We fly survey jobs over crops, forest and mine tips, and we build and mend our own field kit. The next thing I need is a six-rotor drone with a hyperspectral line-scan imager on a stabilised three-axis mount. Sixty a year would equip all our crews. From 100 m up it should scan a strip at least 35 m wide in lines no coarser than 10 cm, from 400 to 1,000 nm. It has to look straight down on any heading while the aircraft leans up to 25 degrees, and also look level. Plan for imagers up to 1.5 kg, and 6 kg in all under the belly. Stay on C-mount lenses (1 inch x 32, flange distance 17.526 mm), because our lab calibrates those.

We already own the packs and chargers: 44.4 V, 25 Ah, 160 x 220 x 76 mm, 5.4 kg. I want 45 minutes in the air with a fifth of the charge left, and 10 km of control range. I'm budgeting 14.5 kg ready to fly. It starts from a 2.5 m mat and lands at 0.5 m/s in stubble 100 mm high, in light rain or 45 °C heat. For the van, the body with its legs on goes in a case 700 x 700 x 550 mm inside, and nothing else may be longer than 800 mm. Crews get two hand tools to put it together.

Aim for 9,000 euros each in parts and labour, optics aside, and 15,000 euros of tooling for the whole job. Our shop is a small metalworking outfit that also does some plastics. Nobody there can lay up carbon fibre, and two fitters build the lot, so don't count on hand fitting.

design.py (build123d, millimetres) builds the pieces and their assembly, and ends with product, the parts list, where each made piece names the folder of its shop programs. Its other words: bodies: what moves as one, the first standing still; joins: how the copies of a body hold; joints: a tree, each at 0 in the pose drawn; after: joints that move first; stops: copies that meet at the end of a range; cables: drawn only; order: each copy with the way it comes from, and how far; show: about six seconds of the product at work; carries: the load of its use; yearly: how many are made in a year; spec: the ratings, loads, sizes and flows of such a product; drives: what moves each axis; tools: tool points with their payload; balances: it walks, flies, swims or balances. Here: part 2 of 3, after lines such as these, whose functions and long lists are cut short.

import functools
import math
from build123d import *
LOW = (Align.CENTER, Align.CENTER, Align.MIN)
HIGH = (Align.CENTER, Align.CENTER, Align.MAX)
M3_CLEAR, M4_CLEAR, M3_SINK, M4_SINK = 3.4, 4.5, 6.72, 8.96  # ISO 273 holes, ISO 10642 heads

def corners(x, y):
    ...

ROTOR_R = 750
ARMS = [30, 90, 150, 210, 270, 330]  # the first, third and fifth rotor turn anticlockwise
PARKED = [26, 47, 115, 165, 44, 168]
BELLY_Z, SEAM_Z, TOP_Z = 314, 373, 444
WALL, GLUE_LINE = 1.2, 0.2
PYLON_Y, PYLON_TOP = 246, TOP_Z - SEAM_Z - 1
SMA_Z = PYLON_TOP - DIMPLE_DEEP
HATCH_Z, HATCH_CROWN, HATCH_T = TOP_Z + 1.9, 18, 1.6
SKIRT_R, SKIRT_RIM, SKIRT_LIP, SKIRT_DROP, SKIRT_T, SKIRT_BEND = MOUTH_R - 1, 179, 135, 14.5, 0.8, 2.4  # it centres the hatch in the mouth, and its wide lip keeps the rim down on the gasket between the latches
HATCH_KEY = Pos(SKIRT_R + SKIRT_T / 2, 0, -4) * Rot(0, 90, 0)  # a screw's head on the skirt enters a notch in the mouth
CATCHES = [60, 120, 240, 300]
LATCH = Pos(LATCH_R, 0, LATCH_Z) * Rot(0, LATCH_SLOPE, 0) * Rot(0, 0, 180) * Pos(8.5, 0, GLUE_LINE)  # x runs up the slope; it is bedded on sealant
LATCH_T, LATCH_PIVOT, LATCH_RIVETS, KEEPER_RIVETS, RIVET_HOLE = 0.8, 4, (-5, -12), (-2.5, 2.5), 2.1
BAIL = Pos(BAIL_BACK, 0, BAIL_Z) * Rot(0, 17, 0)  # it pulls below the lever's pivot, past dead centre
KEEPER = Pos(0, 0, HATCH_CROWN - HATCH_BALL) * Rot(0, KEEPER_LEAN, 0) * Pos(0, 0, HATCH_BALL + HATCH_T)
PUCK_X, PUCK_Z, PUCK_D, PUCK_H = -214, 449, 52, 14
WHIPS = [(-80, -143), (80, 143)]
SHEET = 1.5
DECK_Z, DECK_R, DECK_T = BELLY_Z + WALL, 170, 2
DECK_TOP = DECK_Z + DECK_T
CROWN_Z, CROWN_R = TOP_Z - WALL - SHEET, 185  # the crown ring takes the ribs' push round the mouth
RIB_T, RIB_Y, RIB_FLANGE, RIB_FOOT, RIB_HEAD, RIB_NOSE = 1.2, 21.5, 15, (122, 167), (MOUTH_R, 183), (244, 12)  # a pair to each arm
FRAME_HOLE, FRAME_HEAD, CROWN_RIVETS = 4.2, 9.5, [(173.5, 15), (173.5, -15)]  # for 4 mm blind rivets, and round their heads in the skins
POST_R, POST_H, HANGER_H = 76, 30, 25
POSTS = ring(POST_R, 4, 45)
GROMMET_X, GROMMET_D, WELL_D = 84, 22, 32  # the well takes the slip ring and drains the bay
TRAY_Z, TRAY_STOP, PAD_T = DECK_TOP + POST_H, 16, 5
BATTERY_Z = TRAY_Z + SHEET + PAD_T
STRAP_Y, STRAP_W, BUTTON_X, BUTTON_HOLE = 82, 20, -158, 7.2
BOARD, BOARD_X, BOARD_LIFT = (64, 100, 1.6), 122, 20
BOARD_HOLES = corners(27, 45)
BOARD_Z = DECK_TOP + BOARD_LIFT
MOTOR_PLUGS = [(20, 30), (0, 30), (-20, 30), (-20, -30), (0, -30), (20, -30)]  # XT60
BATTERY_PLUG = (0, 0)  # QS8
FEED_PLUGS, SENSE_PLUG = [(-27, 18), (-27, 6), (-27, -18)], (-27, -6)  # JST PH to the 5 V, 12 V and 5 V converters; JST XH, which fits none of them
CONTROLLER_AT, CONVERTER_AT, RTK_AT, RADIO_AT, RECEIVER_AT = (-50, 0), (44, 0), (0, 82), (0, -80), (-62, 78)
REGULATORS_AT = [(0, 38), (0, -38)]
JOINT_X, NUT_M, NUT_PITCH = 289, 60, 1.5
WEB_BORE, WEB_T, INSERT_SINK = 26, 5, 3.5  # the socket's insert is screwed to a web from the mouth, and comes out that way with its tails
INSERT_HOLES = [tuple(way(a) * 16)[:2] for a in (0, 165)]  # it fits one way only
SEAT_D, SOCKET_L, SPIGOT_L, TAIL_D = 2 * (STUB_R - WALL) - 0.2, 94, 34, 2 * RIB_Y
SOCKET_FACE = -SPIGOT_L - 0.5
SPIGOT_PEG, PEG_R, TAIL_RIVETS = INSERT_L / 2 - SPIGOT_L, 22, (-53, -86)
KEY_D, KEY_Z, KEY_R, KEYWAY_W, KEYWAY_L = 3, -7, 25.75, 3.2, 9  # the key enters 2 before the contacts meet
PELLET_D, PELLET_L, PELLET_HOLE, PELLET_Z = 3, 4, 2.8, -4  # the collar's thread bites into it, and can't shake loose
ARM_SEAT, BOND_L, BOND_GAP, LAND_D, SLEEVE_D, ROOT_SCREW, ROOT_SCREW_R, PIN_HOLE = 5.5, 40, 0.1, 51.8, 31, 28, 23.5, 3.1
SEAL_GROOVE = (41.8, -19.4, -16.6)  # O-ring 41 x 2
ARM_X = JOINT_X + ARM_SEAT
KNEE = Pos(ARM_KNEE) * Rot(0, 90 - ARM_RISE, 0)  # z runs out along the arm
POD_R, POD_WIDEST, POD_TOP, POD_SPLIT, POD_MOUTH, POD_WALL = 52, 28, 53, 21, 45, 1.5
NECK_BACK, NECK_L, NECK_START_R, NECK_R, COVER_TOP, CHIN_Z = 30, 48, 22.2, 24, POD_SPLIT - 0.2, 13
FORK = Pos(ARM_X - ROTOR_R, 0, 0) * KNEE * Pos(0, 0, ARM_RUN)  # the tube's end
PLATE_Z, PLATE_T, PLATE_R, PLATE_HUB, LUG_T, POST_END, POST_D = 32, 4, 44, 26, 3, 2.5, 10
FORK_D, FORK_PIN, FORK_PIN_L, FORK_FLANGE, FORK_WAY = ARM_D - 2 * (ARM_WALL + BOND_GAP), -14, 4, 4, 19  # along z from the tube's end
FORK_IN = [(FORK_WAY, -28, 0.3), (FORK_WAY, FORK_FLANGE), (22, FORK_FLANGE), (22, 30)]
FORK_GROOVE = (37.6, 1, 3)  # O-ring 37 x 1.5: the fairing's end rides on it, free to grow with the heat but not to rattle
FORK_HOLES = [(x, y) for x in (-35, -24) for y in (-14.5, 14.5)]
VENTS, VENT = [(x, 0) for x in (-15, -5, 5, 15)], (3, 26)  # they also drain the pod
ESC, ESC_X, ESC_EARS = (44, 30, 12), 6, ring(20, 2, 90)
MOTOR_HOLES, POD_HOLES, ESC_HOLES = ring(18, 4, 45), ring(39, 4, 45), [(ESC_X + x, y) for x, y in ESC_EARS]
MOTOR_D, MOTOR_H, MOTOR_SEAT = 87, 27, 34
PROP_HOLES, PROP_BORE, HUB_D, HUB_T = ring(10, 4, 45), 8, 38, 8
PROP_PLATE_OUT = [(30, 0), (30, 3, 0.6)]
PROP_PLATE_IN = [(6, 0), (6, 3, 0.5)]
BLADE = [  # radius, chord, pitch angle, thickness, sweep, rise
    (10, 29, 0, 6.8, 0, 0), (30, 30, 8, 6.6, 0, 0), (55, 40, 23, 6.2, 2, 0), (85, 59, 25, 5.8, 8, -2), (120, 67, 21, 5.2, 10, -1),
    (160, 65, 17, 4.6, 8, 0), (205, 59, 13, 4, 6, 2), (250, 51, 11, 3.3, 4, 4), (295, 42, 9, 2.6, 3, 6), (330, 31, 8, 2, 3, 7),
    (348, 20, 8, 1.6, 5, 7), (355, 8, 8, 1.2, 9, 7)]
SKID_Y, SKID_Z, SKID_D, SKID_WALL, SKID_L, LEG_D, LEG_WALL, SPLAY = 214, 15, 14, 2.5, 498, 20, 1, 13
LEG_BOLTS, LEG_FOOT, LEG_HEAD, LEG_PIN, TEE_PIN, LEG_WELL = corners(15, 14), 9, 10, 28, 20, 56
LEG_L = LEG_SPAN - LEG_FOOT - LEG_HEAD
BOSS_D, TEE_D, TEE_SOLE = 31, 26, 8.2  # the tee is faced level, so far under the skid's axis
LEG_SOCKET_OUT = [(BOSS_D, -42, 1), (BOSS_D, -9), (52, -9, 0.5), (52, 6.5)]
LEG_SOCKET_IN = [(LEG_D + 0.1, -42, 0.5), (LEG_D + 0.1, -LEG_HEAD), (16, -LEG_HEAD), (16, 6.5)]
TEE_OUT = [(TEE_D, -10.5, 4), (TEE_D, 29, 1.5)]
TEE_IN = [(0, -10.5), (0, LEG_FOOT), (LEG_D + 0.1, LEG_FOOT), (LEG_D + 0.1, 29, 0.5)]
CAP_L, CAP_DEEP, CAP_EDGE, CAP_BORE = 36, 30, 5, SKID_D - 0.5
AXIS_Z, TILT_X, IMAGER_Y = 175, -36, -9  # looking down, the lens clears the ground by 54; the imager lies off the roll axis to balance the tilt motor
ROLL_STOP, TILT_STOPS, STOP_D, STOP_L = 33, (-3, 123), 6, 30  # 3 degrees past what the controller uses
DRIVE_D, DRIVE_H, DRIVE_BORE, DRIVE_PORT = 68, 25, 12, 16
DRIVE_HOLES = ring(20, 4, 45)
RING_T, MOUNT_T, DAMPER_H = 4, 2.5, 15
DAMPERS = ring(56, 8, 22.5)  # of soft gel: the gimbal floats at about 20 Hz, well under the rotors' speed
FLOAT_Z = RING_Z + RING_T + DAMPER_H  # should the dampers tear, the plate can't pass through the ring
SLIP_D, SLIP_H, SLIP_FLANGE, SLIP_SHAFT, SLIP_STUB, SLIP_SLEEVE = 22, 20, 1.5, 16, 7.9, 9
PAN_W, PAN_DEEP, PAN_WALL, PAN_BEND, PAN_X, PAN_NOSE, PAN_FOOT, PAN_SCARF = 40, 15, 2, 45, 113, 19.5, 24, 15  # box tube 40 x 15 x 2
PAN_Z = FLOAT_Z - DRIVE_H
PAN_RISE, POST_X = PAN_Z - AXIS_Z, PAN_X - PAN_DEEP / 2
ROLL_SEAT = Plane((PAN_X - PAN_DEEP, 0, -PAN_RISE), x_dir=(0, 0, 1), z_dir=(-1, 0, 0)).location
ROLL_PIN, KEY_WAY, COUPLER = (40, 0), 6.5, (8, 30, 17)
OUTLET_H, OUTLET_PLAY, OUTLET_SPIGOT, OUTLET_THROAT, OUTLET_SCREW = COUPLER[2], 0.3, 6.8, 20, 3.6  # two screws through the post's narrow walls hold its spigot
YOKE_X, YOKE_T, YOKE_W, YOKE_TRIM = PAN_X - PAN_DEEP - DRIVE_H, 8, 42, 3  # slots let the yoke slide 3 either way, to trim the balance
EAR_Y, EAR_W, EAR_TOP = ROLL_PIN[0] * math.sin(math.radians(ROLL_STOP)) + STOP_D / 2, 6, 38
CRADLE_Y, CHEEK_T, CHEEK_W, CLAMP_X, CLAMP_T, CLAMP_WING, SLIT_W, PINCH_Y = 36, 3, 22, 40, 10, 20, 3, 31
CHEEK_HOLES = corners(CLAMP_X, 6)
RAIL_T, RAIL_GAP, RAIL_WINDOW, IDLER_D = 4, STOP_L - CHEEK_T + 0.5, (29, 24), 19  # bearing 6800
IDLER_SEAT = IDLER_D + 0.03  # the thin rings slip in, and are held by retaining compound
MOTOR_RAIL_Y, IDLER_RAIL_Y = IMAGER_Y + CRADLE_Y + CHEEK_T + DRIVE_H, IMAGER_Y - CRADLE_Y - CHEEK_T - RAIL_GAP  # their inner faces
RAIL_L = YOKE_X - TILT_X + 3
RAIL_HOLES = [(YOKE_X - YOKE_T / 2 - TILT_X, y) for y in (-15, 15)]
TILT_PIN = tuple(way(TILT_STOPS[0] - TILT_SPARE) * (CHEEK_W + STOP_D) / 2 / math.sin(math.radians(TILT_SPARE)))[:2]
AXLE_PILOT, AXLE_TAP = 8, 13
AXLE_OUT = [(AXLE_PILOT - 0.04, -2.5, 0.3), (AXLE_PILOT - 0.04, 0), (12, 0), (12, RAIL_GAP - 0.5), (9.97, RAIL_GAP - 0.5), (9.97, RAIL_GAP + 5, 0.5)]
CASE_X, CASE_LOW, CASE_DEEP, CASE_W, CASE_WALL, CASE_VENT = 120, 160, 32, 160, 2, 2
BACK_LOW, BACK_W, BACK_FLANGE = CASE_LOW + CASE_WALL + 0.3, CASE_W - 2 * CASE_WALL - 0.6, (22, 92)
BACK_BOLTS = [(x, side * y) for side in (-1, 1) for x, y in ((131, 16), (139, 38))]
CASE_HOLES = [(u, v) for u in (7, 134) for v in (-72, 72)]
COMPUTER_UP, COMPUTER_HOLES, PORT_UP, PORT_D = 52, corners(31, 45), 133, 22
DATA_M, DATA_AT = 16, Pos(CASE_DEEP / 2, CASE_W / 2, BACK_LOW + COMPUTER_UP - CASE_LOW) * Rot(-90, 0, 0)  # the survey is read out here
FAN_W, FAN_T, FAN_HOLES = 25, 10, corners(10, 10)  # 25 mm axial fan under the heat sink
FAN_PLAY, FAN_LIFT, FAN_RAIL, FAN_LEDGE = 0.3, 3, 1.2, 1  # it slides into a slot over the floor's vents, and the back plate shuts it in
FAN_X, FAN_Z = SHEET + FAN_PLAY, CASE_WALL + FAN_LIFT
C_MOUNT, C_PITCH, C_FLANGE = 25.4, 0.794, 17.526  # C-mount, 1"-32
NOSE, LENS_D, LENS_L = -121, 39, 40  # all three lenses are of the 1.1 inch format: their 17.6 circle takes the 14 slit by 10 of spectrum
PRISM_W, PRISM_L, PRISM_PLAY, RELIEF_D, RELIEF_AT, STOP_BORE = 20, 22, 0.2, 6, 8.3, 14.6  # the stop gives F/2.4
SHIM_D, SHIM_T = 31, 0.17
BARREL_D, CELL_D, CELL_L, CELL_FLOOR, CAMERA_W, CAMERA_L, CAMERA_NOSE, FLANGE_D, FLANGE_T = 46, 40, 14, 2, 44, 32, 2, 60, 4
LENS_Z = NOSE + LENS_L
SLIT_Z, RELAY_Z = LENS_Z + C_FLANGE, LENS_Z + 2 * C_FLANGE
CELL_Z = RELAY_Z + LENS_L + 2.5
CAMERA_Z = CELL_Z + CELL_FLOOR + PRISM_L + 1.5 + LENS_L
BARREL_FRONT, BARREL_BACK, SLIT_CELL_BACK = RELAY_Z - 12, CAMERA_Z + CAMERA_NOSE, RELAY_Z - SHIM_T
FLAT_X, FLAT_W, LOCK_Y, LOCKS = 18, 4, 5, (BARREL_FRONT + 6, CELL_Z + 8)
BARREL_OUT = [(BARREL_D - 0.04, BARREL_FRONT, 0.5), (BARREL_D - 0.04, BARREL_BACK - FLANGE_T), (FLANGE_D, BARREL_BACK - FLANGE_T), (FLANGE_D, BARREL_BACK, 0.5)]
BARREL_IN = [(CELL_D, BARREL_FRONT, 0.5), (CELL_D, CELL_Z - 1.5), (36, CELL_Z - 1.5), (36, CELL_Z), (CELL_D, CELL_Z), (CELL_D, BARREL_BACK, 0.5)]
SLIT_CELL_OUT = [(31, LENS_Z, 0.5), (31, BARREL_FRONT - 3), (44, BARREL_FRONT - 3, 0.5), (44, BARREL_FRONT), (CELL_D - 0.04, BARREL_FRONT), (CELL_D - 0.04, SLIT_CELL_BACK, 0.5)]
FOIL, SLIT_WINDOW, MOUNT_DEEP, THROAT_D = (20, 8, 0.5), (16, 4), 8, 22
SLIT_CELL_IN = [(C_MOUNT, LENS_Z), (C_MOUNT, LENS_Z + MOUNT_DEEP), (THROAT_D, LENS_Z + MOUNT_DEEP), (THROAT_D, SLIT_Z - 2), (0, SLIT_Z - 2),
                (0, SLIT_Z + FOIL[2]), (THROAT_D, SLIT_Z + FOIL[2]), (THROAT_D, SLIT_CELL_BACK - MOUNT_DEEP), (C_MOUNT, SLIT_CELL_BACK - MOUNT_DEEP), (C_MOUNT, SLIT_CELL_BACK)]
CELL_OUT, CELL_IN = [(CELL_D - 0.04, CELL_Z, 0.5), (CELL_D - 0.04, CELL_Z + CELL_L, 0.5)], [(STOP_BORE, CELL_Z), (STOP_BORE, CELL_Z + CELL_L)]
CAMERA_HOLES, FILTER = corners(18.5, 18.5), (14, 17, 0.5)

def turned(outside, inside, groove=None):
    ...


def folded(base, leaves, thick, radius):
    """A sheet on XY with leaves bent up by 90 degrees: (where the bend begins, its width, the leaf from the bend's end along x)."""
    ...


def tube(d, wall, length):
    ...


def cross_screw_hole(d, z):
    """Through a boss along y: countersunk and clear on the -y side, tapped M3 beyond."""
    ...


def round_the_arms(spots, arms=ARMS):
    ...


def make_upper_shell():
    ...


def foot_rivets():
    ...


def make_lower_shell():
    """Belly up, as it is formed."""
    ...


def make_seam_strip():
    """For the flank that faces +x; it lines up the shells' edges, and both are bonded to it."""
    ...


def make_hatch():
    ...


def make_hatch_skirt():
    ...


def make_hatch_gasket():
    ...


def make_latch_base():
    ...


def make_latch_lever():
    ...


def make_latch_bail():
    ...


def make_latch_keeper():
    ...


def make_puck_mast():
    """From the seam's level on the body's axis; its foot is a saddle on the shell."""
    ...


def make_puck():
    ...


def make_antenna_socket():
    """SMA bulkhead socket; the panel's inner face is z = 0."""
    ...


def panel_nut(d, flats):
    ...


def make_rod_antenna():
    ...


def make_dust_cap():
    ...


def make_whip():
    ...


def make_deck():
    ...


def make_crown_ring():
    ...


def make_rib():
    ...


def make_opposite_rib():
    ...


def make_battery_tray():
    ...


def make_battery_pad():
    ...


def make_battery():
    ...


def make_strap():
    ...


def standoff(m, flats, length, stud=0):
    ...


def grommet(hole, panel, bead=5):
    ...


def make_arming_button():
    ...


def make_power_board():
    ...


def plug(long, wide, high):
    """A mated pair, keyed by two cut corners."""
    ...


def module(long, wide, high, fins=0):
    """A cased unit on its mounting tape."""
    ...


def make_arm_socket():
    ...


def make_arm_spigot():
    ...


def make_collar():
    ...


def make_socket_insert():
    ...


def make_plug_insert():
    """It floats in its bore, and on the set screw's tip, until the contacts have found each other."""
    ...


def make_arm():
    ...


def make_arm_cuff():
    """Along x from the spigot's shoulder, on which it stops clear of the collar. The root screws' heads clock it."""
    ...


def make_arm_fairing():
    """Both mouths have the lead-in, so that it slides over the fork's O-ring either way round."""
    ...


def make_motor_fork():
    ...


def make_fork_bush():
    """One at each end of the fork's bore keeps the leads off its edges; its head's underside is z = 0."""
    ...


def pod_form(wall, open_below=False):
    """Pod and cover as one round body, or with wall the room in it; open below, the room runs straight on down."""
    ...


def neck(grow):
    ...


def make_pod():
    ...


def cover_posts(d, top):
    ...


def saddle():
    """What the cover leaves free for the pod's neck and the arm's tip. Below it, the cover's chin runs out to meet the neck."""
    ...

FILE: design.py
def make_pod_cover():
    notch = saddle()
    with BuildPart() as cover:
        add(pod_form(0))
        add(neck(0))
        add(pod_form(POD_WALL), mode=Mode.SUBTRACT)
        add(notch, mode=Mode.SUBTRACT)
        split(bisect_by=Plane.XY.offset(COVER_TOP), keep=Keep.BOTTOM)
        add(cover_posts(POST_D, PLATE_Z - LUG_T) & pod_form(POD_WALL / 2))
        add(cover_posts(7.6, PLATE_Z - LUG_T - POST_END), mode=Mode.SUBTRACT)
        with Locations(*POD_HOLES):
            Hole(M3_CLEAR / 2)
        with Locations(*VENTS):
            Box(*VENT, 10, mode=Mode.SUBTRACT)
    return cover.part


def motor_plate_outline():
    """A hub for the motor, four spokes for the pod, and a tongue that lies on the fork."""
    with BuildSketch() as plate:
        Circle(PLATE_HUB)
        for angle in (45, 135):
            SlotOverall(2 * PLATE_R - 1, 9, rotation=angle)
        Rectangle(PLATE_R, 2 * PLATE_HUB - 4, align=(Align.MAX, Align.CENTER))
        Circle(PLATE_R, mode=Mode.INTERSECT)
        Circle(8, mode=Mode.SUBTRACT)
    return plate.sketch


def make_motor_plate():
    with BuildPart() as plate:
        extrude(motor_plate_outline(), amount=PLATE_T)
        with Locations(*[Pos(x, y, 0) * Rot(180, 0, 0) for x, y in MOTOR_HOLES]):
            CounterSinkHole(M4_CLEAR / 2, M4_SINK / 2, counter_sink_angle=90)
        with Locations(*POD_HOLES, *ESC_HOLES):
            Hole(1.5)
        with Locations(*FORK_HOLES):
            Hole(M3_CLEAR / 2)
    return plate.part


def make_speed_controller():
    """Potted on its heat spreader, which lies on z = 0."""
    with BuildPart() as esc:
        Box(*ESC, align=HIGH)
        fillet(esc.edges().filter_by(Axis.Z), 3)
        with BuildSketch():
            SlotCenterToCenter(2 * ESC_EARS[0][1], 9, rotation=90)
            with Locations(*ESC_EARS):
                Circle(M3_CLEAR / 2, mode=Mode.SUBTRACT)
        extrude(amount=-2.5)
    return esc.part


def bearing_ring(bore, outside, wide):
    with BuildPart() as part:
        Cylinder(outside / 2, wide, align=LOW)
        Cylinder(bore / 2, wide, align=LOW, mode=Mode.SUBTRACT)
    return part.part


def shielded_bearing(bore, outside, wide):
    with BuildPart() as part:
        add(bearing_ring(bore, outside, wide))
        with Locations((0, 0, -0.7), (0, 0, wide - 0.3)):
            add(bearing_ring(bore + 2.4, outside - 2.4, 1), mode=Mode.SUBTRACT)
    return part.part


def stator(bore, outside, low, high, slots):
    with BuildPart() as part:
        with BuildSketch(Plane.XY.offset(low)):
            Circle(outside / 2)
            Circle(outside / 2 - 11, mode=Mode.SUBTRACT)
            with PolarLocations(outside / 2, slots):
                Rectangle(17, 1, mode=Mode.SUBTRACT)
        extrude(amount=high - low)
        with Locations((0, 0, (low + high) / 2 - 2)):
            add(bearing_ring(bore, outside - 20, 4))
    return part.part


def magnet_ring(outside, low, high, poles):
    with BuildPart() as part:
        with BuildSketch(Plane.XY.offset(low)):
            Circle(outside / 2)
            Circle(outside / 2 - 3, mode=Mode.SUBTRACT)
            with PolarLocations(outside / 2 - 3, poles):
                Rectangle(3.2, 1, mode=Mode.SUBTRACT)
        extrude(amount=high - low)
    return part.part


def make_motor_base():
    with BuildPart() as base:
        add(turned([(46, 0), (46, 5), (26, 5), (26, 22)], [(21, 0), (21, 7), (18, 7), (18, 17), (21, 17), (21, 22)]))
        with Locations(*MOTOR_HOLES):
            Hole(2)
    return base.part


def make_motor_bell():
    with BuildPart() as bell:
        add(turned([(15, 0.6), (15, 1.9), (11.96, 1.9), (11.96, 22.2), (15, 22.2), (15, 24), (MOTOR_D, 24), (MOTOR_D, MOTOR_H, 1), (32, MOTOR_H), (32, MOTOR_SEAT, 0.5),
                    (PROP_BORE - 0.05, MOTOR_SEAT), (PROP_BORE - 0.05, MOTOR_SEAT + 4, 0.5)], [(4, 0.6), (4, MOTOR_SEAT + 4)]))
        add(magnet_ring(MOTOR_D, 8, 24, 42))
        with BuildSketch(Plane.XY.offset(MOTOR_H)):
            for r, span, wide, first in ((35, 40, 7, 0), (23.5, 30, 6, 30)):
                for k in range(6):
                    SlotArc(CenterArc((0, 0), r, first + 60 * k - span / 2, span, mode=Mode.PRIVATE), wide)
        extrude(amount=-3, mode=Mode.SUBTRACT)
        with Locations(*[(x, y, MOTOR_SEAT) for x, y in PROP_HOLES]):
            Hole(1.5, 7)
    return bell.part


def propeller(hand):
    """28 x 9.2 inches; hand 1 turns anticlockwise."""
    foil = [(1, 0.08), (0.7, 0.5), (0.35, 0.68), (0.08, 0.42), (0, 0), (0.08, -0.28), (0.35, -0.32), (0.7, -0.18), (1, -0.08)]
    sections = []
    for radius, chord, pitch, thick, back, rise in BLADE:
        flat = [Vector(hand * (0.5 - u) * chord, (v - 0.18) * thick).rotate(Axis.Z, hand * pitch) for u, v in foil]
        points = [Vector(radius, p.X - hand * back, p.Y + rise + HUB_T / 2) for p in flat]
        sections.append(Wire([Edge.make_spline(points, parameters=[0, 2, 4, 6, 7, 8, 10, 12, 14]), Edge.make_line(points[-1], points[0])]))
    with BuildPart() as part:
        Cylinder(HUB_D / 2, HUB_T, align=LOW)
        with PolarLocations(0, 2):
            add(Solid.make_loft(sections))
        Hole(PROP_BORE / 2)
        with Locations(*PROP_HOLES):
            Hole(1.6)
    return part.part


def make_propeller_plate():
    with BuildPart() as plate:
        add(turned(PROP_PLATE_OUT, PROP_PLATE_IN))
        with Locations(*[(x, y, PROP_PLATE_OUT[1][1]) for x, y in PROP_HOLES]):
            CounterSinkHole(M3_CLEAR / 2, M3_SINK / 2, counter_sink_angle=90)
    return plate.part


# ---------------------------------------------------------------- landing gear
def make_leg_socket():
    """Along the leg, from where its axis meets the deck."""
    belly = Plane(Rot(SPLAY, 0, 0))
    with BuildPart() as socket:
        add(turned(LEG_SOCKET_OUT, LEG_SOCKET_IN))
        split(bisect_by=belly, keep=Keep.BOTTOM)
        with Locations(*[belly.location * Pos(x, y) for x, y in LEG_BOLTS]):
            Hole(2, 15)
        add(cross_screw_hole(BOSS_D, -LEG_PIN).rotate(Axis.Z, 90), mode=Mode.SUBTRACT)
    return socket.part


def make_leg():
    with BuildPart() as leg:
        add(tube(LEG_D, LEG_WALL, LEG_L))
        with Locations(*[Pos(0, 0, z) * Rot(0, 90, 0) for z in (TEE_PIN - LEG_FOOT, LEG_L + LEG_HEAD - LEG_PIN)]):
            Hole(1.55)
    return leg.part


def make_tee():
    with BuildPart() as tee:
        add(turned(TEE_OUT, TEE_IN))
        split(bisect_by=Plane(Rot(SPLAY, 0, 0)).offset(-TEE_SOLE), keep=Keep.TOP)
        with Locations(Rot(0, 90, 0)):
            Hole(SKID_D / 2 + 0.015)
        add(cross_screw_hole(TEE_D, 0), mode=Mode.SUBTRACT)
        add(cross_screw_hole(TEE_D, TEE_PIN).rotate(Axis.Z, 90), mode=Mode.SUBTRACT)
    return tee.part


def make_skid():
    with BuildPart() as skid:
        add(tube(SKID_D, SKID_WALL, SKID_L))
        with Locations(Pos(0, 0, SKID_L / 2) * Rot(90, 0, 0)):
            Hole(1.55)
    return skid.part


def make_skid_cap():
    with BuildPart() as cap:
        Cylinder(SKID_Z, CAP_L, align=LOW)
        fillet(cap.edges().filter_by(GeomType.CIRCLE), CAP_EDGE)
        Cylinder(CAP_BORE / 2, CAP_DEEP, align=LOW, mode=Mode.SUBTRACT)
    return cap.part


# ---------------------------------------------------------------- gimbal
def drive_seat():
    """The holes that a gimbal motor's face takes."""
    with BuildSketch() as seat:
        Circle(DRIVE_PORT / 2)
        with Locations(*DRIVE_HOLES):
            Circle(M3_CLEAR / 2)
    return seat.sketch


def damper_ring_outline():
    with BuildSketch() as plate:
        Circle(64)
        with PolarLocations(POST_R - 9, 4, 45):
            SlotCenterToCenter(18, 18)
        Circle(46, mode=Mode.SUBTRACT)
        with Locations(*POSTS):
            Circle(M4_CLEAR / 2, mode=Mode.SUBTRACT)
    return plate.sketch


def make_damper_ring():
    with BuildPart() as plate:
        extrude(damper_ring_outline(), amount=RING_T)
        with Locations(*DAMPERS):
            Hole(1.5)
    return plate.part


def make_floating_plate():
    with BuildPart() as plate:
        with BuildSketch():
            Circle(63)
            with PolarLocations(63, 8):
                Circle(15, mode=Mode.SUBTRACT)
            with Locations(*DAMPERS):
                Circle(M3_CLEAR / 2, mode=Mode.SUBTRACT)
            add(drive_seat(), mode=Mode.SUBTRACT)
        extrude(amount=MOUNT_T)
    return plate.part


def make_damper():
    with BuildPart() as damper:
        with BuildSketch(Plane.XZ):
            with BuildLine():
                Polyline((6, 2), (6, 0), (1.5, 0), (1.5, -4), (0, -4), (0, DAMPER_H - 4.5), (1.5, DAMPER_H - 4.5), (1.5, DAMPER_H), (6, DAMPER_H), (6, DAMPER_H - 2))
                ThreePointArc((6, DAMPER_H - 2), (4.5, DAMPER_H / 2), (6, 2))
            make_face()
        revolve(axis=Axis.Z)
    return damper.part


def make_drive_base():
    """Gimbal motor 6208: the stator's side, which houses the encoder and driver board."""
    with BuildPart() as base:
        add(turned([(DRIVE_D, 0, 0.5), (DRIVE_D, 7), (29, 7), (29, 19.5)], [(DRIVE_BORE, 0), (DRIVE_BORE, 1.5), (34, 1.5), (34, 5.5), (23, 5.5), (23, 7), (26, 7), (26, 19.5)]))
        with Locations(*DRIVE_HOLES):
            Hole(1.5, 5)
    return base.part


def make_drive_bell():
    with BuildPart() as bell:
        add(turned([(20, 3.5), (20, 6.8), (16.96, 6.8), (16.96, 20), (DRIVE_D, 20), (DRIVE_D, DRIVE_H, 1)], [(DRIVE_BORE, 3.5), (DRIVE_BORE, DRIVE_H, 1)]))
        add(magnet_ring(DRIVE_D, 7.5, 20, 28))
        with Locations(*[(x, y, DRIVE_H) for x, y in DRIVE_HOLES]):
            Hole(1.5, 4.6)
    return bell.part


def make_slip_ring_stator():
    """Its flange lies on z = 0, under the heads of the pan motor's screws."""
    with BuildPart() as capsule:
        add(turned([(47, 0), (47, SLIP_FLANGE), (SLIP_D, SLIP_FLANGE), (SLIP_D, SLIP_H, 1)], [(8, 0), (8, SLIP_H - 3), (0, SLIP_H - 3), (0, SLIP_H)]))
        with Locations(*DRIVE_HOLES):
            Hole(M3_CLEAR / 2)
    return capsule.part


def make_slip_ring_rotor():
    return turned([(SLIP_STUB, -SLIP_SHAFT, 0.5), (SLIP_STUB, SLIP_H - 3.1)], [(0, -SLIP_SHAFT), (0, SLIP_H - 3.1)])


def make_slip_ring_sleeve():
    """Squeezed between the rotor's stub and the motor's hollow shaft, it turns the rotor and lets it be pulled out."""
    return bearing_ring(SLIP_STUB - 0.3, DRIVE_BORE + 0.2, SLIP_SLEEVE)


def make_pan_arm():
    """From the middle of the pan motor's face. The tube's nose is scarfed, for the screws and the camera's sweep."""
    level = -PAN_DEEP / 2
    with BuildPart() as arm:
        with BuildLine():
            FilletPolyline((-PAN_NOSE, 0, level), (POST_X, 0, level), (POST_X, 0, -PAN_RISE - PAN_FOOT), radius=PAN_BEND)
        with BuildSketch(Plane((-PAN_NOSE, 0, level), x_dir=(0, 1, 0), z_dir=(1, 0, 0))):
            Rectangle(PAN_W, PAN_DEEP)
            Rectangle(PAN_W - 2 * PAN_WALL, PAN_DEEP - 2 * PAN_WALL, mode=Mode.SUBTRACT)
        sweep()
        with Locations(Pos(-PAN_NOSE, 0, -PAN_WALL) * Rot(0, PAN_SCARF, 0)):
            Box(120, 2 * PAN_W, PAN_DEEP, align=HIGH, mode=Mode.SUBTRACT)
        for seat, spots in ((Location(), DRIVE_HOLES), (ROLL_SEAT, [*DRIVE_HOLES, ROLL_PIN])):
            with Locations(seat):
                Hole(DRIVE_PORT / 2, PAN_WALL + 1)
                with Locations(*spots):
                    Hole(M3_CLEAR / 2, PAN_WALL + 1)
        with Locations(*[ROLL_SEAT * Pos(x, y, -PAN_DEEP) for x, y in (*DRIVE_HOLES, ROLL_PIN)]):
            Hole(KEY_WAY / 2, PAN_WALL + 1)
        with Locations(Pos(POST_X, 0, OUTLET_SCREW - PAN_RISE - PAN_FOOT) * Rot(90, 0, 0)):
            Hole(1.55)
    return arm.part


def make_harness_outlet():
    """It closes the post's foot and holds the coupler. The slip ring's tails are plugged in above while it hangs below the tube; then it is screwed on, and the camera's leads plug in below."""
    with BuildPart() as outlet:
        Box(PAN_DEEP - 2 * PAN_WALL - OUTLET_PLAY, PAN_W - 2 * PAN_WALL - OUTLET_PLAY, OUTLET_SPIGOT, align=LOW)
        Box(PAN_DEEP, PAN_W, OUTLET_H, align=HIGH)
        for level, size in ((0, 1.5), (-1, 0.5)):
            chamfer(outlet.edges().group_by(Axis.Z)[level], size)
        with BuildSketch():
            RectangleRounded(COUPLER[0] + 0.2, COUPLER[1] + 0.2, 2.6)
        extrude(amount=-OUTLET_H, mode=Mode.SUBTRACT)
        Box(PAN_DEEP, OUTLET_THROAT, OUTLET_SPIGOT, align=LOW, mode=Mode.SUBTRACT)
        with Locations(Pos(0, 0, OUTLET_SCREW) * Rot(90, 0, 0)):
            Hole(1.15)
    return outlet.part


def yoke_outline():
    """The yoke's cross bar about the roll axis; the stop pin swings between its ears."""
    with BuildSketch() as bar:
        with Locations((IDLER_RAIL_Y, 0)):
            Rectangle(MOTOR_RAIL_Y - IDLER_RAIL_Y, YOKE_W, align=(Align.MIN, Align.CENTER))
        with Locations(*[(side * (EAR_Y + EAR_W / 2), 0) for side in (-1, 1)]):
            Rectangle(EAR_W, EAR_TOP, align=(Align.CENTER, Align.MIN))
        fillet([v for v in bar.vertices() if abs(v.Y - YOKE_W / 2) < 0.01 and abs(v.X) < 2 * EAR_Y], 4.5)
    return bar.sketch


def yoke_windows():
    with BuildSketch() as windows:
        for start, end, high in ((IDLER_RAIL_Y + 8, -28, 22), (-9, MOTOR_RAIL_Y - 8, 16)):
            with Locations(((start + end) / 2, 0)):
                RectangleRounded(end - start, high, 6)
    return windows.sketch


def make_roll_yoke():
    with BuildPart() as yoke:
        with BuildSketch():
            add(yoke_outline())
            add(yoke_windows(), mode=Mode.SUBTRACT)
            with Locations(*DRIVE_HOLES):
                SlotCenterToCenter(2 * YOKE_TRIM, M3_CLEAR, mode=Mode.SUBTRACT)
        extrude(amount=YOKE_T)
        with Locations(*[Pos(x, y, YOKE_T / 2) * Rot(0, 90, 0) for x in (MOTOR_RAIL_Y, IDLER_RAIL_Y) for _, y in RAIL_HOLES]):
            Hole(1.5, 10)
    return yoke.part


def rail_outline(eye, bore):
    """From the tilt axis aft to the cross bar."""
    with BuildSketch() as rail:
        Rectangle(RAIL_L, YOKE_W, align=(Align.MIN, Align.CENTER))
        fillet(rail.vertices().group_by(Axis.X)[-1], 3)
        Circle(eye / 2)
        Circle(bore / 2, mode=Mode.SUBTRACT)
        with Locations((50, 0), (85, 0)):
            RectangleRounded(*RAIL_WINDOW, 4, mode=Mode.SUBTRACT)
    return rail.sketch


def motor_rail_outline():
    return rail_outline(52, DRIVE_PORT)


def make_motor_rail():
    with BuildPart() as rail:
        extrude(motor_rail_outline(), amount=RAIL_T)
        with Locations(*DRIVE_HOLES):
            Hole(M3_CLEAR / 2)
        with Locations(*[Pos(x, y, 0) * Rot(180, 0, 0) for x, y in RAIL_HOLES]):
            CounterSinkHole(M3_CLEAR / 2, M3_SINK / 2, counter_sink_angle=90)
    return rail.part


def make_idler_rail():
    """Its screws are tightened last, with the bearing on its axle: so it finds the motor's axis."""
    with BuildPart() as rail:
        extrude(rail_outline(YOKE_W, IDLER_SEAT), amount=RAIL_T)
        with Locations(*RAIL_HOLES, TILT_PIN):
            Hole(M3_CLEAR / 2)
    return rail.part


def cheek_outline(hub=0):
    with BuildSketch() as cheek:
        RectangleRounded(2 * CLAMP_X + 12, CHEEK_W, 3)
        if hub:
            Circle(hub / 2)
            Circle(DRIVE_PORT / 2, mode=Mode.SUBTRACT)
    return cheek.sketch


def cradle_outline():
    return cheek_outline(52)


def make_cradle():
    """The flat cheek on the tilt motor; the imager's two clamps hold the idler cheek parallel to it."""
    with BuildPart() as cradle:
        extrude(cradle_outline(), amount=CHEEK_T)
        with Locations(*DRIVE_HOLES):
            Hole(M3_CLEAR / 2)
        with Locations(*[Pos(x, y, 0) * Rot(180, 0, 0) for x, y in CHEEK_HOLES]):
            CounterSinkHole(M3_CLEAR / 2, M3_SINK / 2, counter_sink_angle=90)
    return cradle.part


def make_idler_cheek():
    with BuildPart() as cheek:
        extrude(cheek_outline(), amount=CHEEK_T)
        Hole(AXLE_PILOT / 2)
        with Locations(*CHEEK_HOLES):
            Hole(M3_CLEAR / 2)
    return cheek.part


def make_tilt_axle():
    return turned(AXLE_OUT, [(5, -2.5), (5, AXLE_TAP - 2.5), (0, AXLE_TAP - 2.5), (0, AXLE_OUT[-1][1])])


def clamp_outline():
    with BuildSketch() as outline:
        Circle(BARREL_D / 2 + 4)
        Rectangle(2 * CRADLE_Y, CLAMP_WING)
        Rectangle(18, PINCH_Y + 5, align=(Align.CENTER, Align.MIN))
        fillet([v for v in outline.vertices() if abs(math.hypot(v.X, v.Y) - BARREL_D / 2 - 4) < 0.01 and abs(v.Y) > 1], 4.5)
    return outline.sketch


def make_imager_clamp():
    with BuildPart() as clamp:
        extrude(clamp_outline(), amount=CLAMP_T)
        Hole(BARREL_D / 2)
        with Locations((0, PINCH_Y, 0)):
            Box(SLIT_W, 20, CLAMP_T, align=LOW, mode=Mode.SUBTRACT)
        with BuildSketch(Plane.YZ):
            with Locations((PINCH_Y, CLAMP_T / 2)):
                Circle(M3_CLEAR / 2)
        extrude(amount=10, mode=Mode.SUBTRACT)
        with Locations(*[Pos(x, y, CLAMP_T / 2) * Rot(0, 90, 0) for x, y in ((0, PINCH_Y), *corners(CRADLE_Y, CHEEK_HOLES[0][1]))]):
            Hole(1.5, 9)
    return clamp.part


def case_back_blank():
    """The upright lies on XY with x up; the flange goes under the belly."""
    rise = BELLY_Z - BACK_LOW - 2 * SHEET
    with BuildSketch() as upright:
        Rectangle(rise, BACK_W, align=(Align.MIN, Align.CENTER))
        fillet(upright.vertices().group_by(Axis.X)[0], 2)
        with Locations(*CASE_HOLES, *[(COMPUTER_UP + x, y) for x, y in COMPUTER_HOLES]):
            Circle(M3_CLEAR / 2, mode=Mode.SUBTRACT)
        with Locations((PORT_UP, 0)):
            Circle(PORT_D / 2, mode=Mode.SUBTRACT)
        with Locations((COMPUTER_UP, 0)):
            RectangleRounded(48, 72, 8, mode=Mode.SUBTRACT)
    with BuildSketch() as flange:
        Rectangle(*BACK_FLANGE, align=(Align.MIN, Align.CENTER))
        fillet(flange.vertices().group_by(Axis.X)[-1], 3)
        with Locations(*[(x - CASE_X - 2 * SHEET, y) for x, y in BACK_BOLTS]):
            Circle(M3_CLEAR / 2, mode=Mode.SUBTRACT)
    return upright.sketch, [(Pos(rise, 0), BACK_FLANGE[1], flange.sketch)], SHEET, SHEET

def make_case_back():
    return folded(*case_back_blank())


def make_computer_case():
    """Open toward its back plate and on top; the fan draws the air in by the floor, and it leaves under the belly."""
    high, from_corner = BELLY_Z - CASE_VENT - CASE_LOW, (Align.MIN, Align.CENTER, Align.MIN)
    with BuildPart() as case:
        Box(CASE_DEEP, CASE_W, high, align=from_corner)
        fillet([e for e in case.edges() if e.center().X > 1 and e.center().Z < high - 1], 3)
        with Locations((0, 0, CASE_WALL)):
            Box(CASE_DEEP - CASE_WALL, CASE_W - 2 * CASE_WALL, high, align=from_corner, mode=Mode.SUBTRACT)
        with BuildSketch(Plane.YZ.offset(SHEET)):
            for u, v in CASE_HOLES:
                with Locations((v, u + BACK_LOW - CASE_LOW)):
                    with Locations((math.copysign(1.75, v), 0)):
                        RectangleRounded(10.5, 7, 1)
                    Circle(1.15, mode=Mode.SUBTRACT)
        extrude(amount=12)
        slot_w, rail_h = FAN_W + 2 * FAN_PLAY, FAN_LIFT + FAN_T + FAN_PLAY + FAN_RAIL
        with Locations((FAN_X, 0, CASE_WALL)):
            Box(CASE_DEEP - CASE_WALL - FAN_X, slot_w + 2 * FAN_RAIL, rail_h, align=from_corner)
            Box(FAN_W, FAN_W - 2 * FAN_LEDGE, rail_h, align=from_corner, mode=Mode.SUBTRACT)
        with Locations((FAN_X, 0, FAN_Z)):
            Box(FAN_W, slot_w, FAN_T + FAN_PLAY, align=from_corner, mode=Mode.SUBTRACT)
        with BuildSketch():
            with Locations((CASE_DEEP / 2, 0)):
                with GridLocations(0, 8, 1, 13):
                    SlotOverall(20, 3.5)
        extrude(amount=CASE_WALL, mode=Mode.SUBTRACT)
        with Locations(DATA_AT):
            Hole(DATA_M / 2 + 0.2, CASE_WALL + 1)
    return case.part


def make_computer_fan():
    with BuildPart() as fan:
        with BuildSketch():
            RectangleRounded(FAN_W, FAN_W, 2)
            Circle(FAN_W / 2 - 0.7, mode=Mode.SUBTRACT)
            Circle(6.5)
            with Locations(*FAN_HOLES):
                Circle(1.4, mode=Mode.SUBTRACT)
        extrude(amount=FAN_T)
        with Locations((0, 0, FAN_T)):
            with PolarLocations(9, 4):
                Box(6, 1.5, 1.2, align=HIGH)
        with Locations((0, 0, 4.5)):
            with PolarLocations(8.3, 7):
                Box(5.6, 0.6, 7, rotation=(40, 0, 0))
    return fan.part


def make_data_socket():
    """With its cap on; the panel's outer face is z = 0."""
    return turned([(DATA_M, -12, 0.5), (DATA_M, 0), (20, 0), (20, 2), (18, 2), (18, 7, 1.5)], [(0, -12), (0, 7)])


def make_computer():
    """Pico-ITX board, 100 x 72, on its spacers, with heat sink and sockets."""
    with BuildPart() as computer:
        with Locations((0, 0, 5)):
            Box(72, 100, 1.6, align=LOW)
        with Locations(*COMPUTER_HOLES):
            Cylinder(2.75, 5, align=LOW)
            Cylinder(1.5, 6.6, align=LOW, mode=Mode.SUBTRACT)
        with Locations((-4, 0, 6.6)):
            Box(52, 52, 17, align=LOW)
        with Locations((-4, 0, 10)):
            with GridLocations(0, 5, 1, 10):
                Box(52, 3, 14, align=LOW, mode=Mode.SUBTRACT)
        with Locations((0, -42, 6.6)):
            Box(30, 16, 8, align=LOW)
        with Locations((31, 0, 6.6)):
            Box(10, 64, 8, align=LOW)
    return computer.part


# ---------------------------------------------------------------- imager
def make_barrel():
    with BuildPart() as barrel:
        add(turned(BARREL_OUT, BARREL_IN))
        with Locations(*[Pos(-BARREL_D / 2, y, z) * Rot(0, 90, 0) for z in LOCKS for y in (-LOCK_Y, LOCK_Y)]):
            Hole(1.5, 7)
        with Locations(*[(x, y, BARREL_BACK) for x, y in CAMERA_HOLES]):
            Hole(M3_CLEAR / 2, FLANGE_T)
    return barrel.part


def with_flat(outside, inside, z):
    with BuildPart() as part:
        add(turned(outside, inside))
        with Locations((-FLAT_X, 0, z)):
            Box(5, CELL_D, FLAT_W, align=(Align.MAX, Align.CENTER, Align.CENTER), mode=Mode.SUBTRACT)
    return part.part


def make_slit_cell():
    """A C-mount at each end; the foil's pocket lies along the flat."""
    with BuildPart() as cell:
        add(with_flat(SLIT_CELL_OUT, SLIT_CELL_IN, LOCKS[0]))
        with BuildSketch(Plane.XY.offset(SLIT_Z)):
            SlotOverall(FOIL[0] + 0.1, FOIL[1] + 0.1, rotation=90)
        extrude(amount=FOIL[2], mode=Mode.SUBTRACT)
        with BuildSketch(Plane.XY.offset(SLIT_Z)):
            SlotOverall(*SLIT_WINDOW, rotation=90)
        extrude(amount=-3, mode=Mode.SUBTRACT)
    return cell.part


def prism_pocket():
    """The glass is bonded on four lands; its edges stand free in the corners' reliefs."""
    with BuildSketch() as pocket:
        Rectangle(PRISM_W + PRISM_PLAY, PRISM_W + PRISM_PLAY)
        with Locations(*corners(RELIEF_AT, RELIEF_AT)):
            Circle(RELIEF_D / 2)
    return pocket.sketch


def make_disperser_cell():
    with BuildPart() as cell:
        add(with_flat(CELL_OUT, CELL_IN, LOCKS[1]))
        extrude(prism_pocket().moved(Pos(0, 0, CELL_Z + CELL_FLOOR)), amount=CELL_L, mode=Mode.SUBTRACT)
    return cell.part


def make_objective():
    with BuildPart() as lens:
        add(turned([(LENS_D, NOSE, 1), (LENS_D, NOSE + 10), (36, NOSE + 10), (36, NOSE + 15), (LENS_D, NOSE + 15), (LENS_D, NOSE + 27), (36, NOSE + 27), (36, LENS_Z, 1), (C_MOUNT, LENS_Z), (C_MOUNT, LENS_Z + 4)],
                   [(33, NOSE), (31, NOSE + 6), (27, NOSE + 6), (21, LENS_Z + 4)]))
    return lens.part


def make_relay_lens():
    """Its flange is z = 0, and its focus lies at the C-mount's flange distance."""
    return turned([(LENS_D, -LENS_L, 0.5), (LENS_D, 0, 0.5), (C_MOUNT, 0), (C_MOUNT, 4)], [(29, -LENS_L), (29, 3 - LENS_L), (31, 3 - LENS_L), (31, 6 - LENS_L), (27, 6 - LENS_L), (21, 4)])


def make_focus_shim():
    return bearing_ring(C_MOUNT + 0.2, SHIM_D, SHIM_T)


def front_glass(d, thick):
    with BuildPart() as lens:
        with BuildSketch(Plane.XZ):
            with BuildLine():
                Polyline((0, thick), (d / 2, thick), (d / 2, 0), (d / 2 - 3.2, 0))
                TangentArc((0, -2), (d / 2 - 3.2, 0), tangent=(1, 0))
                Line((0, -2), (0, thick))
            make_face()
        revolve(axis=Axis.Z)
    return lens.part


def make_slit():
    with BuildPart() as slit:
        with BuildSketch():
            SlotOverall(*FOIL[:2], rotation=90)
        extrude(amount=FOIL[2])
        Box(0.3, 14, 2, mode=Mode.SUBTRACT)
    return slit.part


def make_disperser():
    """Two prisms with the grating cemented between them."""
    with BuildPart() as pgp:
        Box(PRISM_W, PRISM_W, PRISM_L, align=LOW)
        chamfer(pgp.edges().filter_by(Axis.Z), 2.2)
        with Locations(Pos(0, 0, PRISM_L - 2.5) * Rot(0, 14, 0)):
            Box(40, 40, 10, align=LOW, mode=Mode.SUBTRACT)
    return pgp.part


def disc(d, thick):
    with BuildPart() as part:
        Cylinder(d / 2, thick, align=LOW)
    return part.part


def make_order_filter():
    """It lies on the sensor's window, clocked by its recess, so that its coating covers the long-wave rows only."""
    with BuildPart() as glass:
        Box(*FILTER, align=LOW)
    return glass.part


def make_camera():
    with BuildPart() as camera:
        with BuildSketch(Plane.XY.offset(CAMERA_NOSE)):
            RectangleRounded(CAMERA_W, CAMERA_W, 4)
        extrude(amount=CAMERA_L - CAMERA_NOSE)
        chamfer(camera.edges().group_by(Axis.Z)[-1], 1.5)
        Cylinder(CELL_D / 2 - 0.025, CAMERA_NOSE, align=LOW)  # its pilot
        Cylinder(C_MOUNT / 2, C_FLANGE - 1, align=LOW, mode=Mode.SUBTRACT)
        with Locations((0, 0, C_FLANGE - 1)):
            Box(FILTER[0] + 0.1, FILTER[1] + 0.1, FILTER[2], align=LOW, mode=Mode.SUBTRACT)
        with Locations(*[(x, y, CAMERA_NOSE) for x, y in CAMERA_HOLES]):
            Hole(1.5, 6)
        with Locations((0, CAMERA_W / 2 + 5, 21)):
            Box(20, 12, 20)  # angled plugs for USB, and for power and the exposure pulse
    return camera.part


# ---------------------------------------------------------------- fasteners
def screw(d, length, head_d, head_h, sunk=False):
    with BuildPart() as part:
        Cylinder(d / 2, length, align=HIGH)
        if sunk:
            Cone(d / 2, head_d / 2, head_h, align=HIGH)
        else:
            Cylinder(head_d / 2, head_h, align=LOW)
            fillet(part.edges().sort_by(Axis.Z)[-1], min(head_h, head_d / 4) * 0.8)
        with BuildSketch(Plane.XY.offset(0 if sunk else head_h)):
            RegularPolygon(d / 3, 6, major_radius=False)
        extrude(amount=-0.6 * head_h, mode=Mode.SUBTRACT)
    return part.part


@functools.cache
def button(d, length):
    return screw(d, length, 1.9 * d, 0.55 * d)


@functools.cache
def countersunk(d, length):
    return screw(d, length, 2.24 * d, 0.62 * d, True)


def flanged(d, length):
    with BuildPart() as part:
        add(button(d, length))
        Cylinder(1.15 * d, 0.2 * d, align=LOW)
    return part.part


def set_screw(d, length):
    with BuildPart() as part:
        Cylinder(d / 2, length, align=HIGH)
        with BuildSketch():
            RegularPolygon(d / 4, 6, major_radius=False)
        extrude(amount=-2, mode=Mode.SUBTRACT)
    return part.part


def make_lock_nut():
    with BuildPart() as nut:
        with BuildSketch():
            RegularPolygon(2.75, 6, major_radius=False)
        extrude(amount=2.4)
        with Locations((0, 0, 2.4)):
            Cone(2.6, 2.2, 1.6, align=LOW)
        Hole(1.5)
    return nut.part


def rivet(grip):
    return turned([(2, -grip - 1.2), (3.5, -grip), (2, -grip), (2, 0), (3.5, 0), (2, 1.2)], [(0, -grip - 1.2), (0, 1.2)])


def blind_rivet(grip):
    """4 mm, as set, with what stays of its mandrel."""
    return turned([(3.7, -grip - 5.6, 0.8), (4.3, -grip - 4), (5.8, -grip - 1.6), (5.2, -grip - 0.2), (4, -grip), (4, 0), (8.4, 0), (8.4, 0.6), (5.4, 1.4), (2.5, 1.7)], [(0, -grip - 5.6), (0, 0.5), (2.5, 0.5)])


def o_ring(bore, cord):
    with BuildPart() as seal:
        Torus((bore + cord) / 2, cord / 2)
    return seal.part


# ---------------------------------------------------------------- places
FLIP = Rot(180, 0, 0)
SEAM = Pos(0, 0, SEAM_Z)
ARM_AT = [Rot(0, 0, a) * SEAM for a in ARMS]
JOINT_AT = [p * Pos(JOINT_X, 0, 0) * Rot(0, 90, 0) * Rot(0, 0, 180 * (k % 2)) for k, p in enumerate(ARM_AT)]  # the key stands opposite for the other hand
POD_AT = [p * Pos(ROTOR_R, 0, 0) for p in ARM_AT]
MOTOR_AT = [p * Pos(0, 0, PLATE_Z + PLATE_T) for p in POD_AT]
BELL_AT = [p * Rot(0, 0, stand - a) for p, stand, a in zip(MOTOR_AT, PARKED, ARMS)]
PROP_AT = [p * Pos(0, 0, MOTOR_SEAT) for p in BELL_AT]
MAIN, NOSE_ARMS = (0, 1, 4, 5), (2, 3)
LATCH_AT = [Rot(0, 0, a) * SEAM * LATCH for a in CATCHES]
KEEPER_AT = [Rot(0, 0, a) * Pos(0, 0, HATCH_Z) * KEEPER for a in CATCHES]
SMA_AT = [*(Pos(0, y, SEAM_Z + SMA_Z - WALL) for y in (PYLON_Y, -PYLON_Y)), *(Pos(x, y, DECK_TOP) * FLIP for x, y in WHIPS)]
SMA_NUT_AT = [p * Pos(0, 0, grip) for p, grip in zip(SMA_AT, (WALL, WALL, WALL + DECK_T, WALL + DECK_T))]
RIB_AT = [[p * Pos(0, side * (RIB_Y + RIB_T), 0) * Rot(side * 90, 0, 0) for p in ARM_AT] for side in (1, -1)]
TUBE_AT, FORK_AT = [p * Pos(ARM_X, 0, 0) for p in ARM_AT], [p * FORK for p in POD_AT]
RADIAL = Rot(0, 90, 0)
SIDES = [Rot(0, 0, a) for a in (0, 180)]
TEE_AT = [p * Pos(0, -SKID_Y, SKID_Z) * Rot(-SPLAY, 0, 0) for p in SIDES]
CAP_AT = [Pos(end * (SKID_L / 2 - CAP_DEEP), y, SKID_Z) * Rot(0, end * 90, 0) for end in (-1, 1) for y in (-SKID_Y, SKID_Y)]
BOARD_TOP = Pos(BOARD_X, 0, BOARD_Z + BOARD[2])
BACK_AT = Plane((CASE_X, 0, BACK_LOW), x_dir=(0, 0, 1), z_dir=(1, 0, 0)).location
CASE_AT = Pos(CASE_X, 0, CASE_LOW)
FAN_AT = CASE_AT * Pos(FAN_X + FAN_W / 2, 0, FAN_Z)
SLIP_AT = Pos(0, 0, FLOAT_Z + MOUNT_T)
PAN_AT = Pos(0, 0, PAN_Z)
OUTLET_AT = Pos(POST_X, 0, AXIS_Z - PAN_FOOT)
YOKE_AT = Pos(YOKE_X - YOKE_T, 0, AXIS_Z) * Plane.YZ.location
MOTOR_RAIL_AT, CRADLE_AT, CHEEK_AT, IDLER_RAIL_AT = (Pos(TILT_X, y, AXIS_Z) * Rot(90, 0, 0) for y in (MOTOR_RAIL_Y + RAIL_T, MOTOR_RAIL_Y - DRIVE_H, IMAGER_Y - CRADLE_Y, IDLER_RAIL_Y))
DRIVE_AT = [Pos(0, 0, FLOAT_Z) * FLIP, PAN_AT * ROLL_SEAT, MOTOR_RAIL_AT * Pos(0, 0, RAIL_T)]
STOP_AT = [DRIVE_AT[1] * Pos(*ROLL_PIN), IDLER_RAIL_AT * Pos(*TILT_PIN) * FLIP]
CLAMP_AT = [Pos(TILT_X + x - CLAMP_T / 2, IMAGER_Y, AXIS_Z) * Plane.YZ.location * Rot(0, 0, 180) for x in (-CLAMP_X, CLAMP_X)]
IMAGER = Pos(TILT_X, IMAGER_Y, AXIS_Z) * Rot(0, 90, 0)
RELAY_AT = [IMAGER * Pos(0, 0, RELAY_Z) * FLIP, IMAGER * Pos(0, 0, CAMERA_Z - SHIM_T)]


def pattern(place, spots, z, part, flip=False):
    return [place * Pos(x, y, z) * (FLIP if flip else Location()) * part for x, y in spots]


if __name__ == "__main__":
    here = Location()
    latch_base, latch_lever, latch_bail, keeper, latch_rivet, keeper_rivet = make_latch_base(), make_latch_lever(), make_latch_bail(), make_latch_keeper(), rivet(2.6), rivet(3.3)
    strip, sma, sma_nut, whip, pad, strap = make_seam_strip(), make_antenna_socket(), panel_nut(6.35, 8), make_whip(), make_battery_pad(), make_strap()
    rib, opposite_rib, short_rivet, foot_rivet = make_rib(), make_opposite_rib(), blind_rivet(RIB_T + SHEET), blind_rivet(RIB_T + DECK_T)
    post, hanger, spacer = standoff(4, 7, POST_H), standoff(4, 7, HANGER_H, 10), standoff(3, 5.5, BOARD_LIFT)
    motor_plug, feed_plug, regulator = plug(16, 8, 22), plug(10, 10, 6), module(38, 20, 10, 6)
    socket, spigot, collar, socket_insert, plug_insert, pellet = make_arm_socket(), make_arm_spigot(), make_collar(), make_socket_insert(), make_plug_insert(), disc(PELLET_D, PELLET_L)
    key, seal, arm, cuff, fairing, root_spacer = disc(KEY_D, 6), o_ring(41, 2), make_arm(), make_arm_cuff(), make_arm_fairing(), bearing_ring(3.2, 5, ROOT_SCREW_R - SLEEVE_D / 2)
    fork, bush, fork_pin, fairing_ring = make_motor_fork(), make_fork_bush(), disc(KEY_D, FORK_PIN_L), o_ring(37, 1.5)
    pod, cover, plate, esc, pod_screw, cap_screw = make_pod(), make_pod_cover(), make_motor_plate(), make_speed_controller(), flanged(3, 10), screw(3, 12, 5.5, 3)
    motor_base, motor_stator, motor_bearing, bell = make_motor_base(), stator(26, MOTOR_D - 6.8, 7, 22, 36), shielded_bearing(12, 21, 5), make_motor_bell()
    anticlockwise, clockwise, prop_plate = propeller(1), propeller(-1), make_propeller_plate()
    leg_socket, leg, tee, skid, cap, damper = make_leg_socket(), make_leg(), make_tee(), make_skid(), make_skid_cap(), make_damper()
    drive_base, drive_stator, drive_bell = make_drive_base(), stator(29, DRIVE_D - 6.8, 8, 19, 24), make_drive_bell()
    drive_bearing, drive_board, stop, clamp = shielded_bearing(17, 26, 5), bearing_ring(13, 33, 1.2), bearing_ring(3, STOP_D, STOP_L), make_imager_clamp()
    relay, glass, shim = make_relay_lens(), front_glass(30.9, 3), make_focus_shim()
    tapping, pinch, lock, lock_nut = screw(2.9, 9.5, 5.5, 2.4), screw(3, 16, 5.5, 3), set_screw(3, 5), make_lock_nut()
    assembly = Compound(children=[
        SEAM * FLIP * make_lower_shell(),  # Lower shell-1
        SEAM * make_upper_shell(),  # Upper shell-1
        *[Rot(0, 0, a - ARMS[0]) * SEAM * strip for a in ARMS],  # Seam strip
        Pos(0, 0, HATCH_Z) * make_hatch(),  # Hatch-1
        Pos(0, 0, HATCH_Z) * make_hatch_skirt(),  # Hatch skirt-1
        Pos(0, 0, HATCH_Z) * HATCH_KEY * screw(3, 6, 5.5, 3),  # Skirt screw-1
        Pos(0, 0, HATCH_Z) * HATCH_KEY * Pos(0, 0, -SKIRT_T) * FLIP * lock_nut,  # Skirt nut-1
        Pos(0, 0, TOP_Z) * make_hatch_gasket(),  # Hatch gasket-1
        *[p * latch_base for p in LATCH_AT],  # Latch base
        *[p * latch_lever for p in LATCH_AT],  # Latch lever
        *[p * BAIL * latch_bail for p in LATCH_AT],  # Latch bail
        *[p * keeper for p in KEEPER_AT],  # Latch keeper
        *[p * Pos(x, 0, LATCH_T) * latch_rivet for p in LATCH_AT for x in LATCH_RIVETS],  # Latch rivet
        *[p * Pos(x, 0, LATCH_T) * keeper_rivet for p in KEEPER_AT for x in KEEPER_RIVETS],  # Keeper rivet
        SEAM * make_puck_mast(),  # Puck mast-1
        Pos(PUCK_X, 0, PUCK_Z) * make_puck(),  # Satellite puck-1
        *[p * sma for p in SMA_AT],  # Antenna socket
        *[p * sma_nut for p in SMA_NUT_AT],  # Antenna nut
        SMA_NUT_AT[0] * Pos(0, 0, 2) * make_rod_antenna(),  # Rod antenna-1
        SMA_NUT_AT[1] * Pos(0, 0, 2) * make_dust_cap(),  # Dust cap-1
        *[p * Pos(0, 0, 2) * whip for p in SMA_NUT_AT[2:]],  # Whip antenna
        Pos(0, 0, DECK_Z) * make_deck(),  # Deck-1
        *[p * rib for p in RIB_AT[0]],  # Rib
        *[p * opposite_rib for p in RIB_AT[1]],  # Opposite rib
        Pos(0, 0, CROWN_Z) * make_crown_ring(),  # Crown ring-1
        *[s for pair in zip(*RIB_AT) for p in pair for s in pattern(p, [(JOINT_X + z, 0) for z in TAIL_RIVETS], 0, short_rivet, True)],  # Socket rivet
        *pattern(here, foot_rivets(), DECK_Z, foot_rivet, True),  # Foot rivet
        *pattern(here, round_the_arms(CROWN_RIVETS), CROWN_Z + SHEET, short_rivet),  # Crown rivet
        Pos(GROMMET_X, 0, BELLY_Z) * grommet(GROMMET_D, WALL + DECK_T),  # Grommet-1
        *pattern(here, POSTS, DECK_TOP, post),  # Tray post
        *pattern(here, POSTS, DECK_Z - HANGER_H, hanger),  # Gimbal hanger
        Pos(0, 0, TRAY_Z) * make_battery_tray(),  # Battery tray-1
        *pattern(here, POSTS, TRAY_Z + SHEET, button(4, 10)),  # Tray screw
        *[p * Pos(60, 0, TRAY_Z + SHEET) * pad for p in SIDES],  # Battery pad
        Pos(0, 0, BATTERY_Z) * make_battery(),  # Battery-1
        *[Pos(0, y, TRAY_Z) * strap for y in (-STRAP_Y, STRAP_Y)],  # Battery strap
        Pos(BUTTON_X, 0, DECK_TOP) * FLIP * make_arming_button(),  # Arming button-1
        Pos(BUTTON_X, 0, BELLY_Z) * FLIP * panel_nut(7, 10),  # Button nut-1
        *pattern(Pos(BOARD_X, 0), BOARD_HOLES, DECK_TOP, spacer),  # Board spacer
        *pattern(Pos(BOARD_X, 0), BOARD_HOLES, DECK_Z, button(3, 8), True),  # Spacer screw
        Pos(BOARD_X, 0, BOARD_Z) * make_power_board(),  # Power board-1
        *pattern(BOARD_TOP, BOARD_HOLES, 0, button(3, 6)),  # Board screw
        *pattern(BOARD_TOP, MOTOR_PLUGS, 0, motor_plug),  # Motor plug
        *pattern(BOARD_TOP, FEED_PLUGS, 0, feed_plug),  # Feed plug
        BOARD_TOP * Pos(*SENSE_PLUG) * plug(12, 10, 7),  # Sense plug-1
        BOARD_TOP * Pos(*BATTERY_PLUG) * Rot(0, 0, 90) * plug(32, 14, 34),  # Battery plug-1
        Pos(*CONTROLLER_AT, DECK_TOP) * module(45, 84, 18),  # Flight controller-1
        Pos(*CONVERTER_AT, DECK_TOP) * module(40, 64, 17, 7),  # Payload converter-1
        *pattern(here, REGULATORS_AT, DECK_TOP, regulator),  # Flight converter
        Pos(*RTK_AT, DECK_TOP) * module(56, 36, 13),  # RTK receiver-1
        Pos(*RADIO_AT, DECK_TOP) * module(62, 42, 16, 10),  # Video radio-1
        Pos(*RECEIVER_AT, DECK_TOP) * module(26, 20, 10),  # Control receiver-1
        *[p * socket for p in JOINT_AT],  # Arm socket
        *[p * Pos(0, 0, SOCKET_FACE) * socket_insert for p in JOINT_AT],  # Socket insert
        *[s for p in JOINT_AT for s in pattern(p, INSERT_HOLES, SOCKET_FACE - INSERT_SINK, cap_screw)],  # Socket insert screw
        *[p * Pos(PELLET_L - NUT_M / 2, 0, PELLET_Z) * Rot(0, -90, 0) * pellet for p in JOINT_AT],  # Locking pellet
        *[p * spigot for p in JOINT_AT],  # Arm spigot
        *[p * Pos(0, 0, -SPIGOT_L) * plug_insert for p in JOINT_AT],  # Plug insert
        *[p * Pos(PEG_R, 0, SPIGOT_PEG) * RADIAL * lock for p in JOINT_AT],  # Insert screw
        *[p * Pos(KEY_R - 6, 0, KEY_Z) * RADIAL * key for p in JOINT_AT],  # Key pin
        *[p * Pos(0, 0, sum(SEAL_GROOVE[1:]) / 2) * seal for p in JOINT_AT],  # O-ring
        *[p * collar for p in JOINT_AT],  # Collar
        *[p * arm for p in TUBE_AT],  # Arm
        *[TUBE_AT[k] * cuff for k in MAIN],  # Arm cuff
        *[TUBE_AT[k] * cuff for k in NOSE_ARMS],  # Nose arm cuff
        *[TUBE_AT[k] * KNEE * fairing for k in MAIN],  # Arm fairing
        *[TUBE_AT[k] * KNEE * fairing for k in NOSE_ARMS],  # Nose arm fairing
        *[p * side * Pos(SLEEVE_D / 2, 0, ARM_SEAT + ROOT_SCREW) * RADIAL * root_spacer for p in JOINT_AT for side in SIDES],  # Root spacer
        *[p * side * Pos(ROOT_SCREW_R, 0, ARM_SEAT + ROOT_SCREW) * RADIAL * cap_screw for p in JOINT_AT for side in SIDES],  # Root screw
        *[p * fork for p in FORK_AT],  # Motor fork
        *[p * end * bush for p in FORK_AT for end in (Pos(0, 0, FORK_IN[0][1]), Pos(0, 0, FORK_FLANGE) * FLIP)],  # Fork bush
        *[p * side * Pos(FORK_WAY / 2, 0, FORK_PIN) * RADIAL * fork_pin for p in FORK_AT for side in SIDES],  # Fork pin
        *[p * Pos(0, 0, sum(FORK_GROOVE[1:]) / 2) * fairing_ring for p in FORK_AT],  # Fairing O-ring
        *[POD_AT[k] * pod for k in MAIN],  # Pod
        *[POD_AT[k] * pod for k in NOSE_ARMS],  # Nose pod
        *[POD_AT[k] * cover for k in MAIN],  # Pod cover
        *[POD_AT[k] * cover for k in NOSE_ARMS],  # Nose pod cover
        *[p * Pos(0, 0, PLATE_Z) * plate for p in POD_AT],  # Motor plate
        *[s for p in MOTOR_AT for s in pattern(p, FORK_HOLES, 0, button(3, 12))],  # Fork screw
        *[s for p in POD_AT for s in pattern(p, POD_HOLES, PLATE_Z - LUG_T - POST_END, pod_screw, True)],  # Pod screw
        *[p * Pos(ESC_X, 0, PLATE_Z) * esc for p in POD_AT],  # Speed controller
        *[s for p in POD_AT for s in pattern(p, ESC_HOLES, PLATE_Z - 2.5, button(3, 6), True)],  # Controller screw
        *[s for p in POD_AT for s in pattern(p, MOTOR_HOLES, PLATE_Z, countersunk(4, 8), True)],  # Motor screw
        *[p * motor_base for p in MOTOR_AT],  # Motor base
        *[p * motor_stator for p in MOTOR_AT],  # Motor stator
        *[p * Pos(0, 0, z) * motor_bearing for p in MOTOR_AT for z in (2, 17)],  # Motor bearing
        *[p * bell for p in BELL_AT],  # Motor bell
        *[p * anticlockwise for p in PROP_AT[::2]],  # Anticlockwise propeller
        *[p * clockwise for p in PROP_AT[1::2]],  # Clockwise propeller
        *[p * Pos(0, 0, HUB_T) * prop_plate for p in PROP_AT],  # Propeller plate
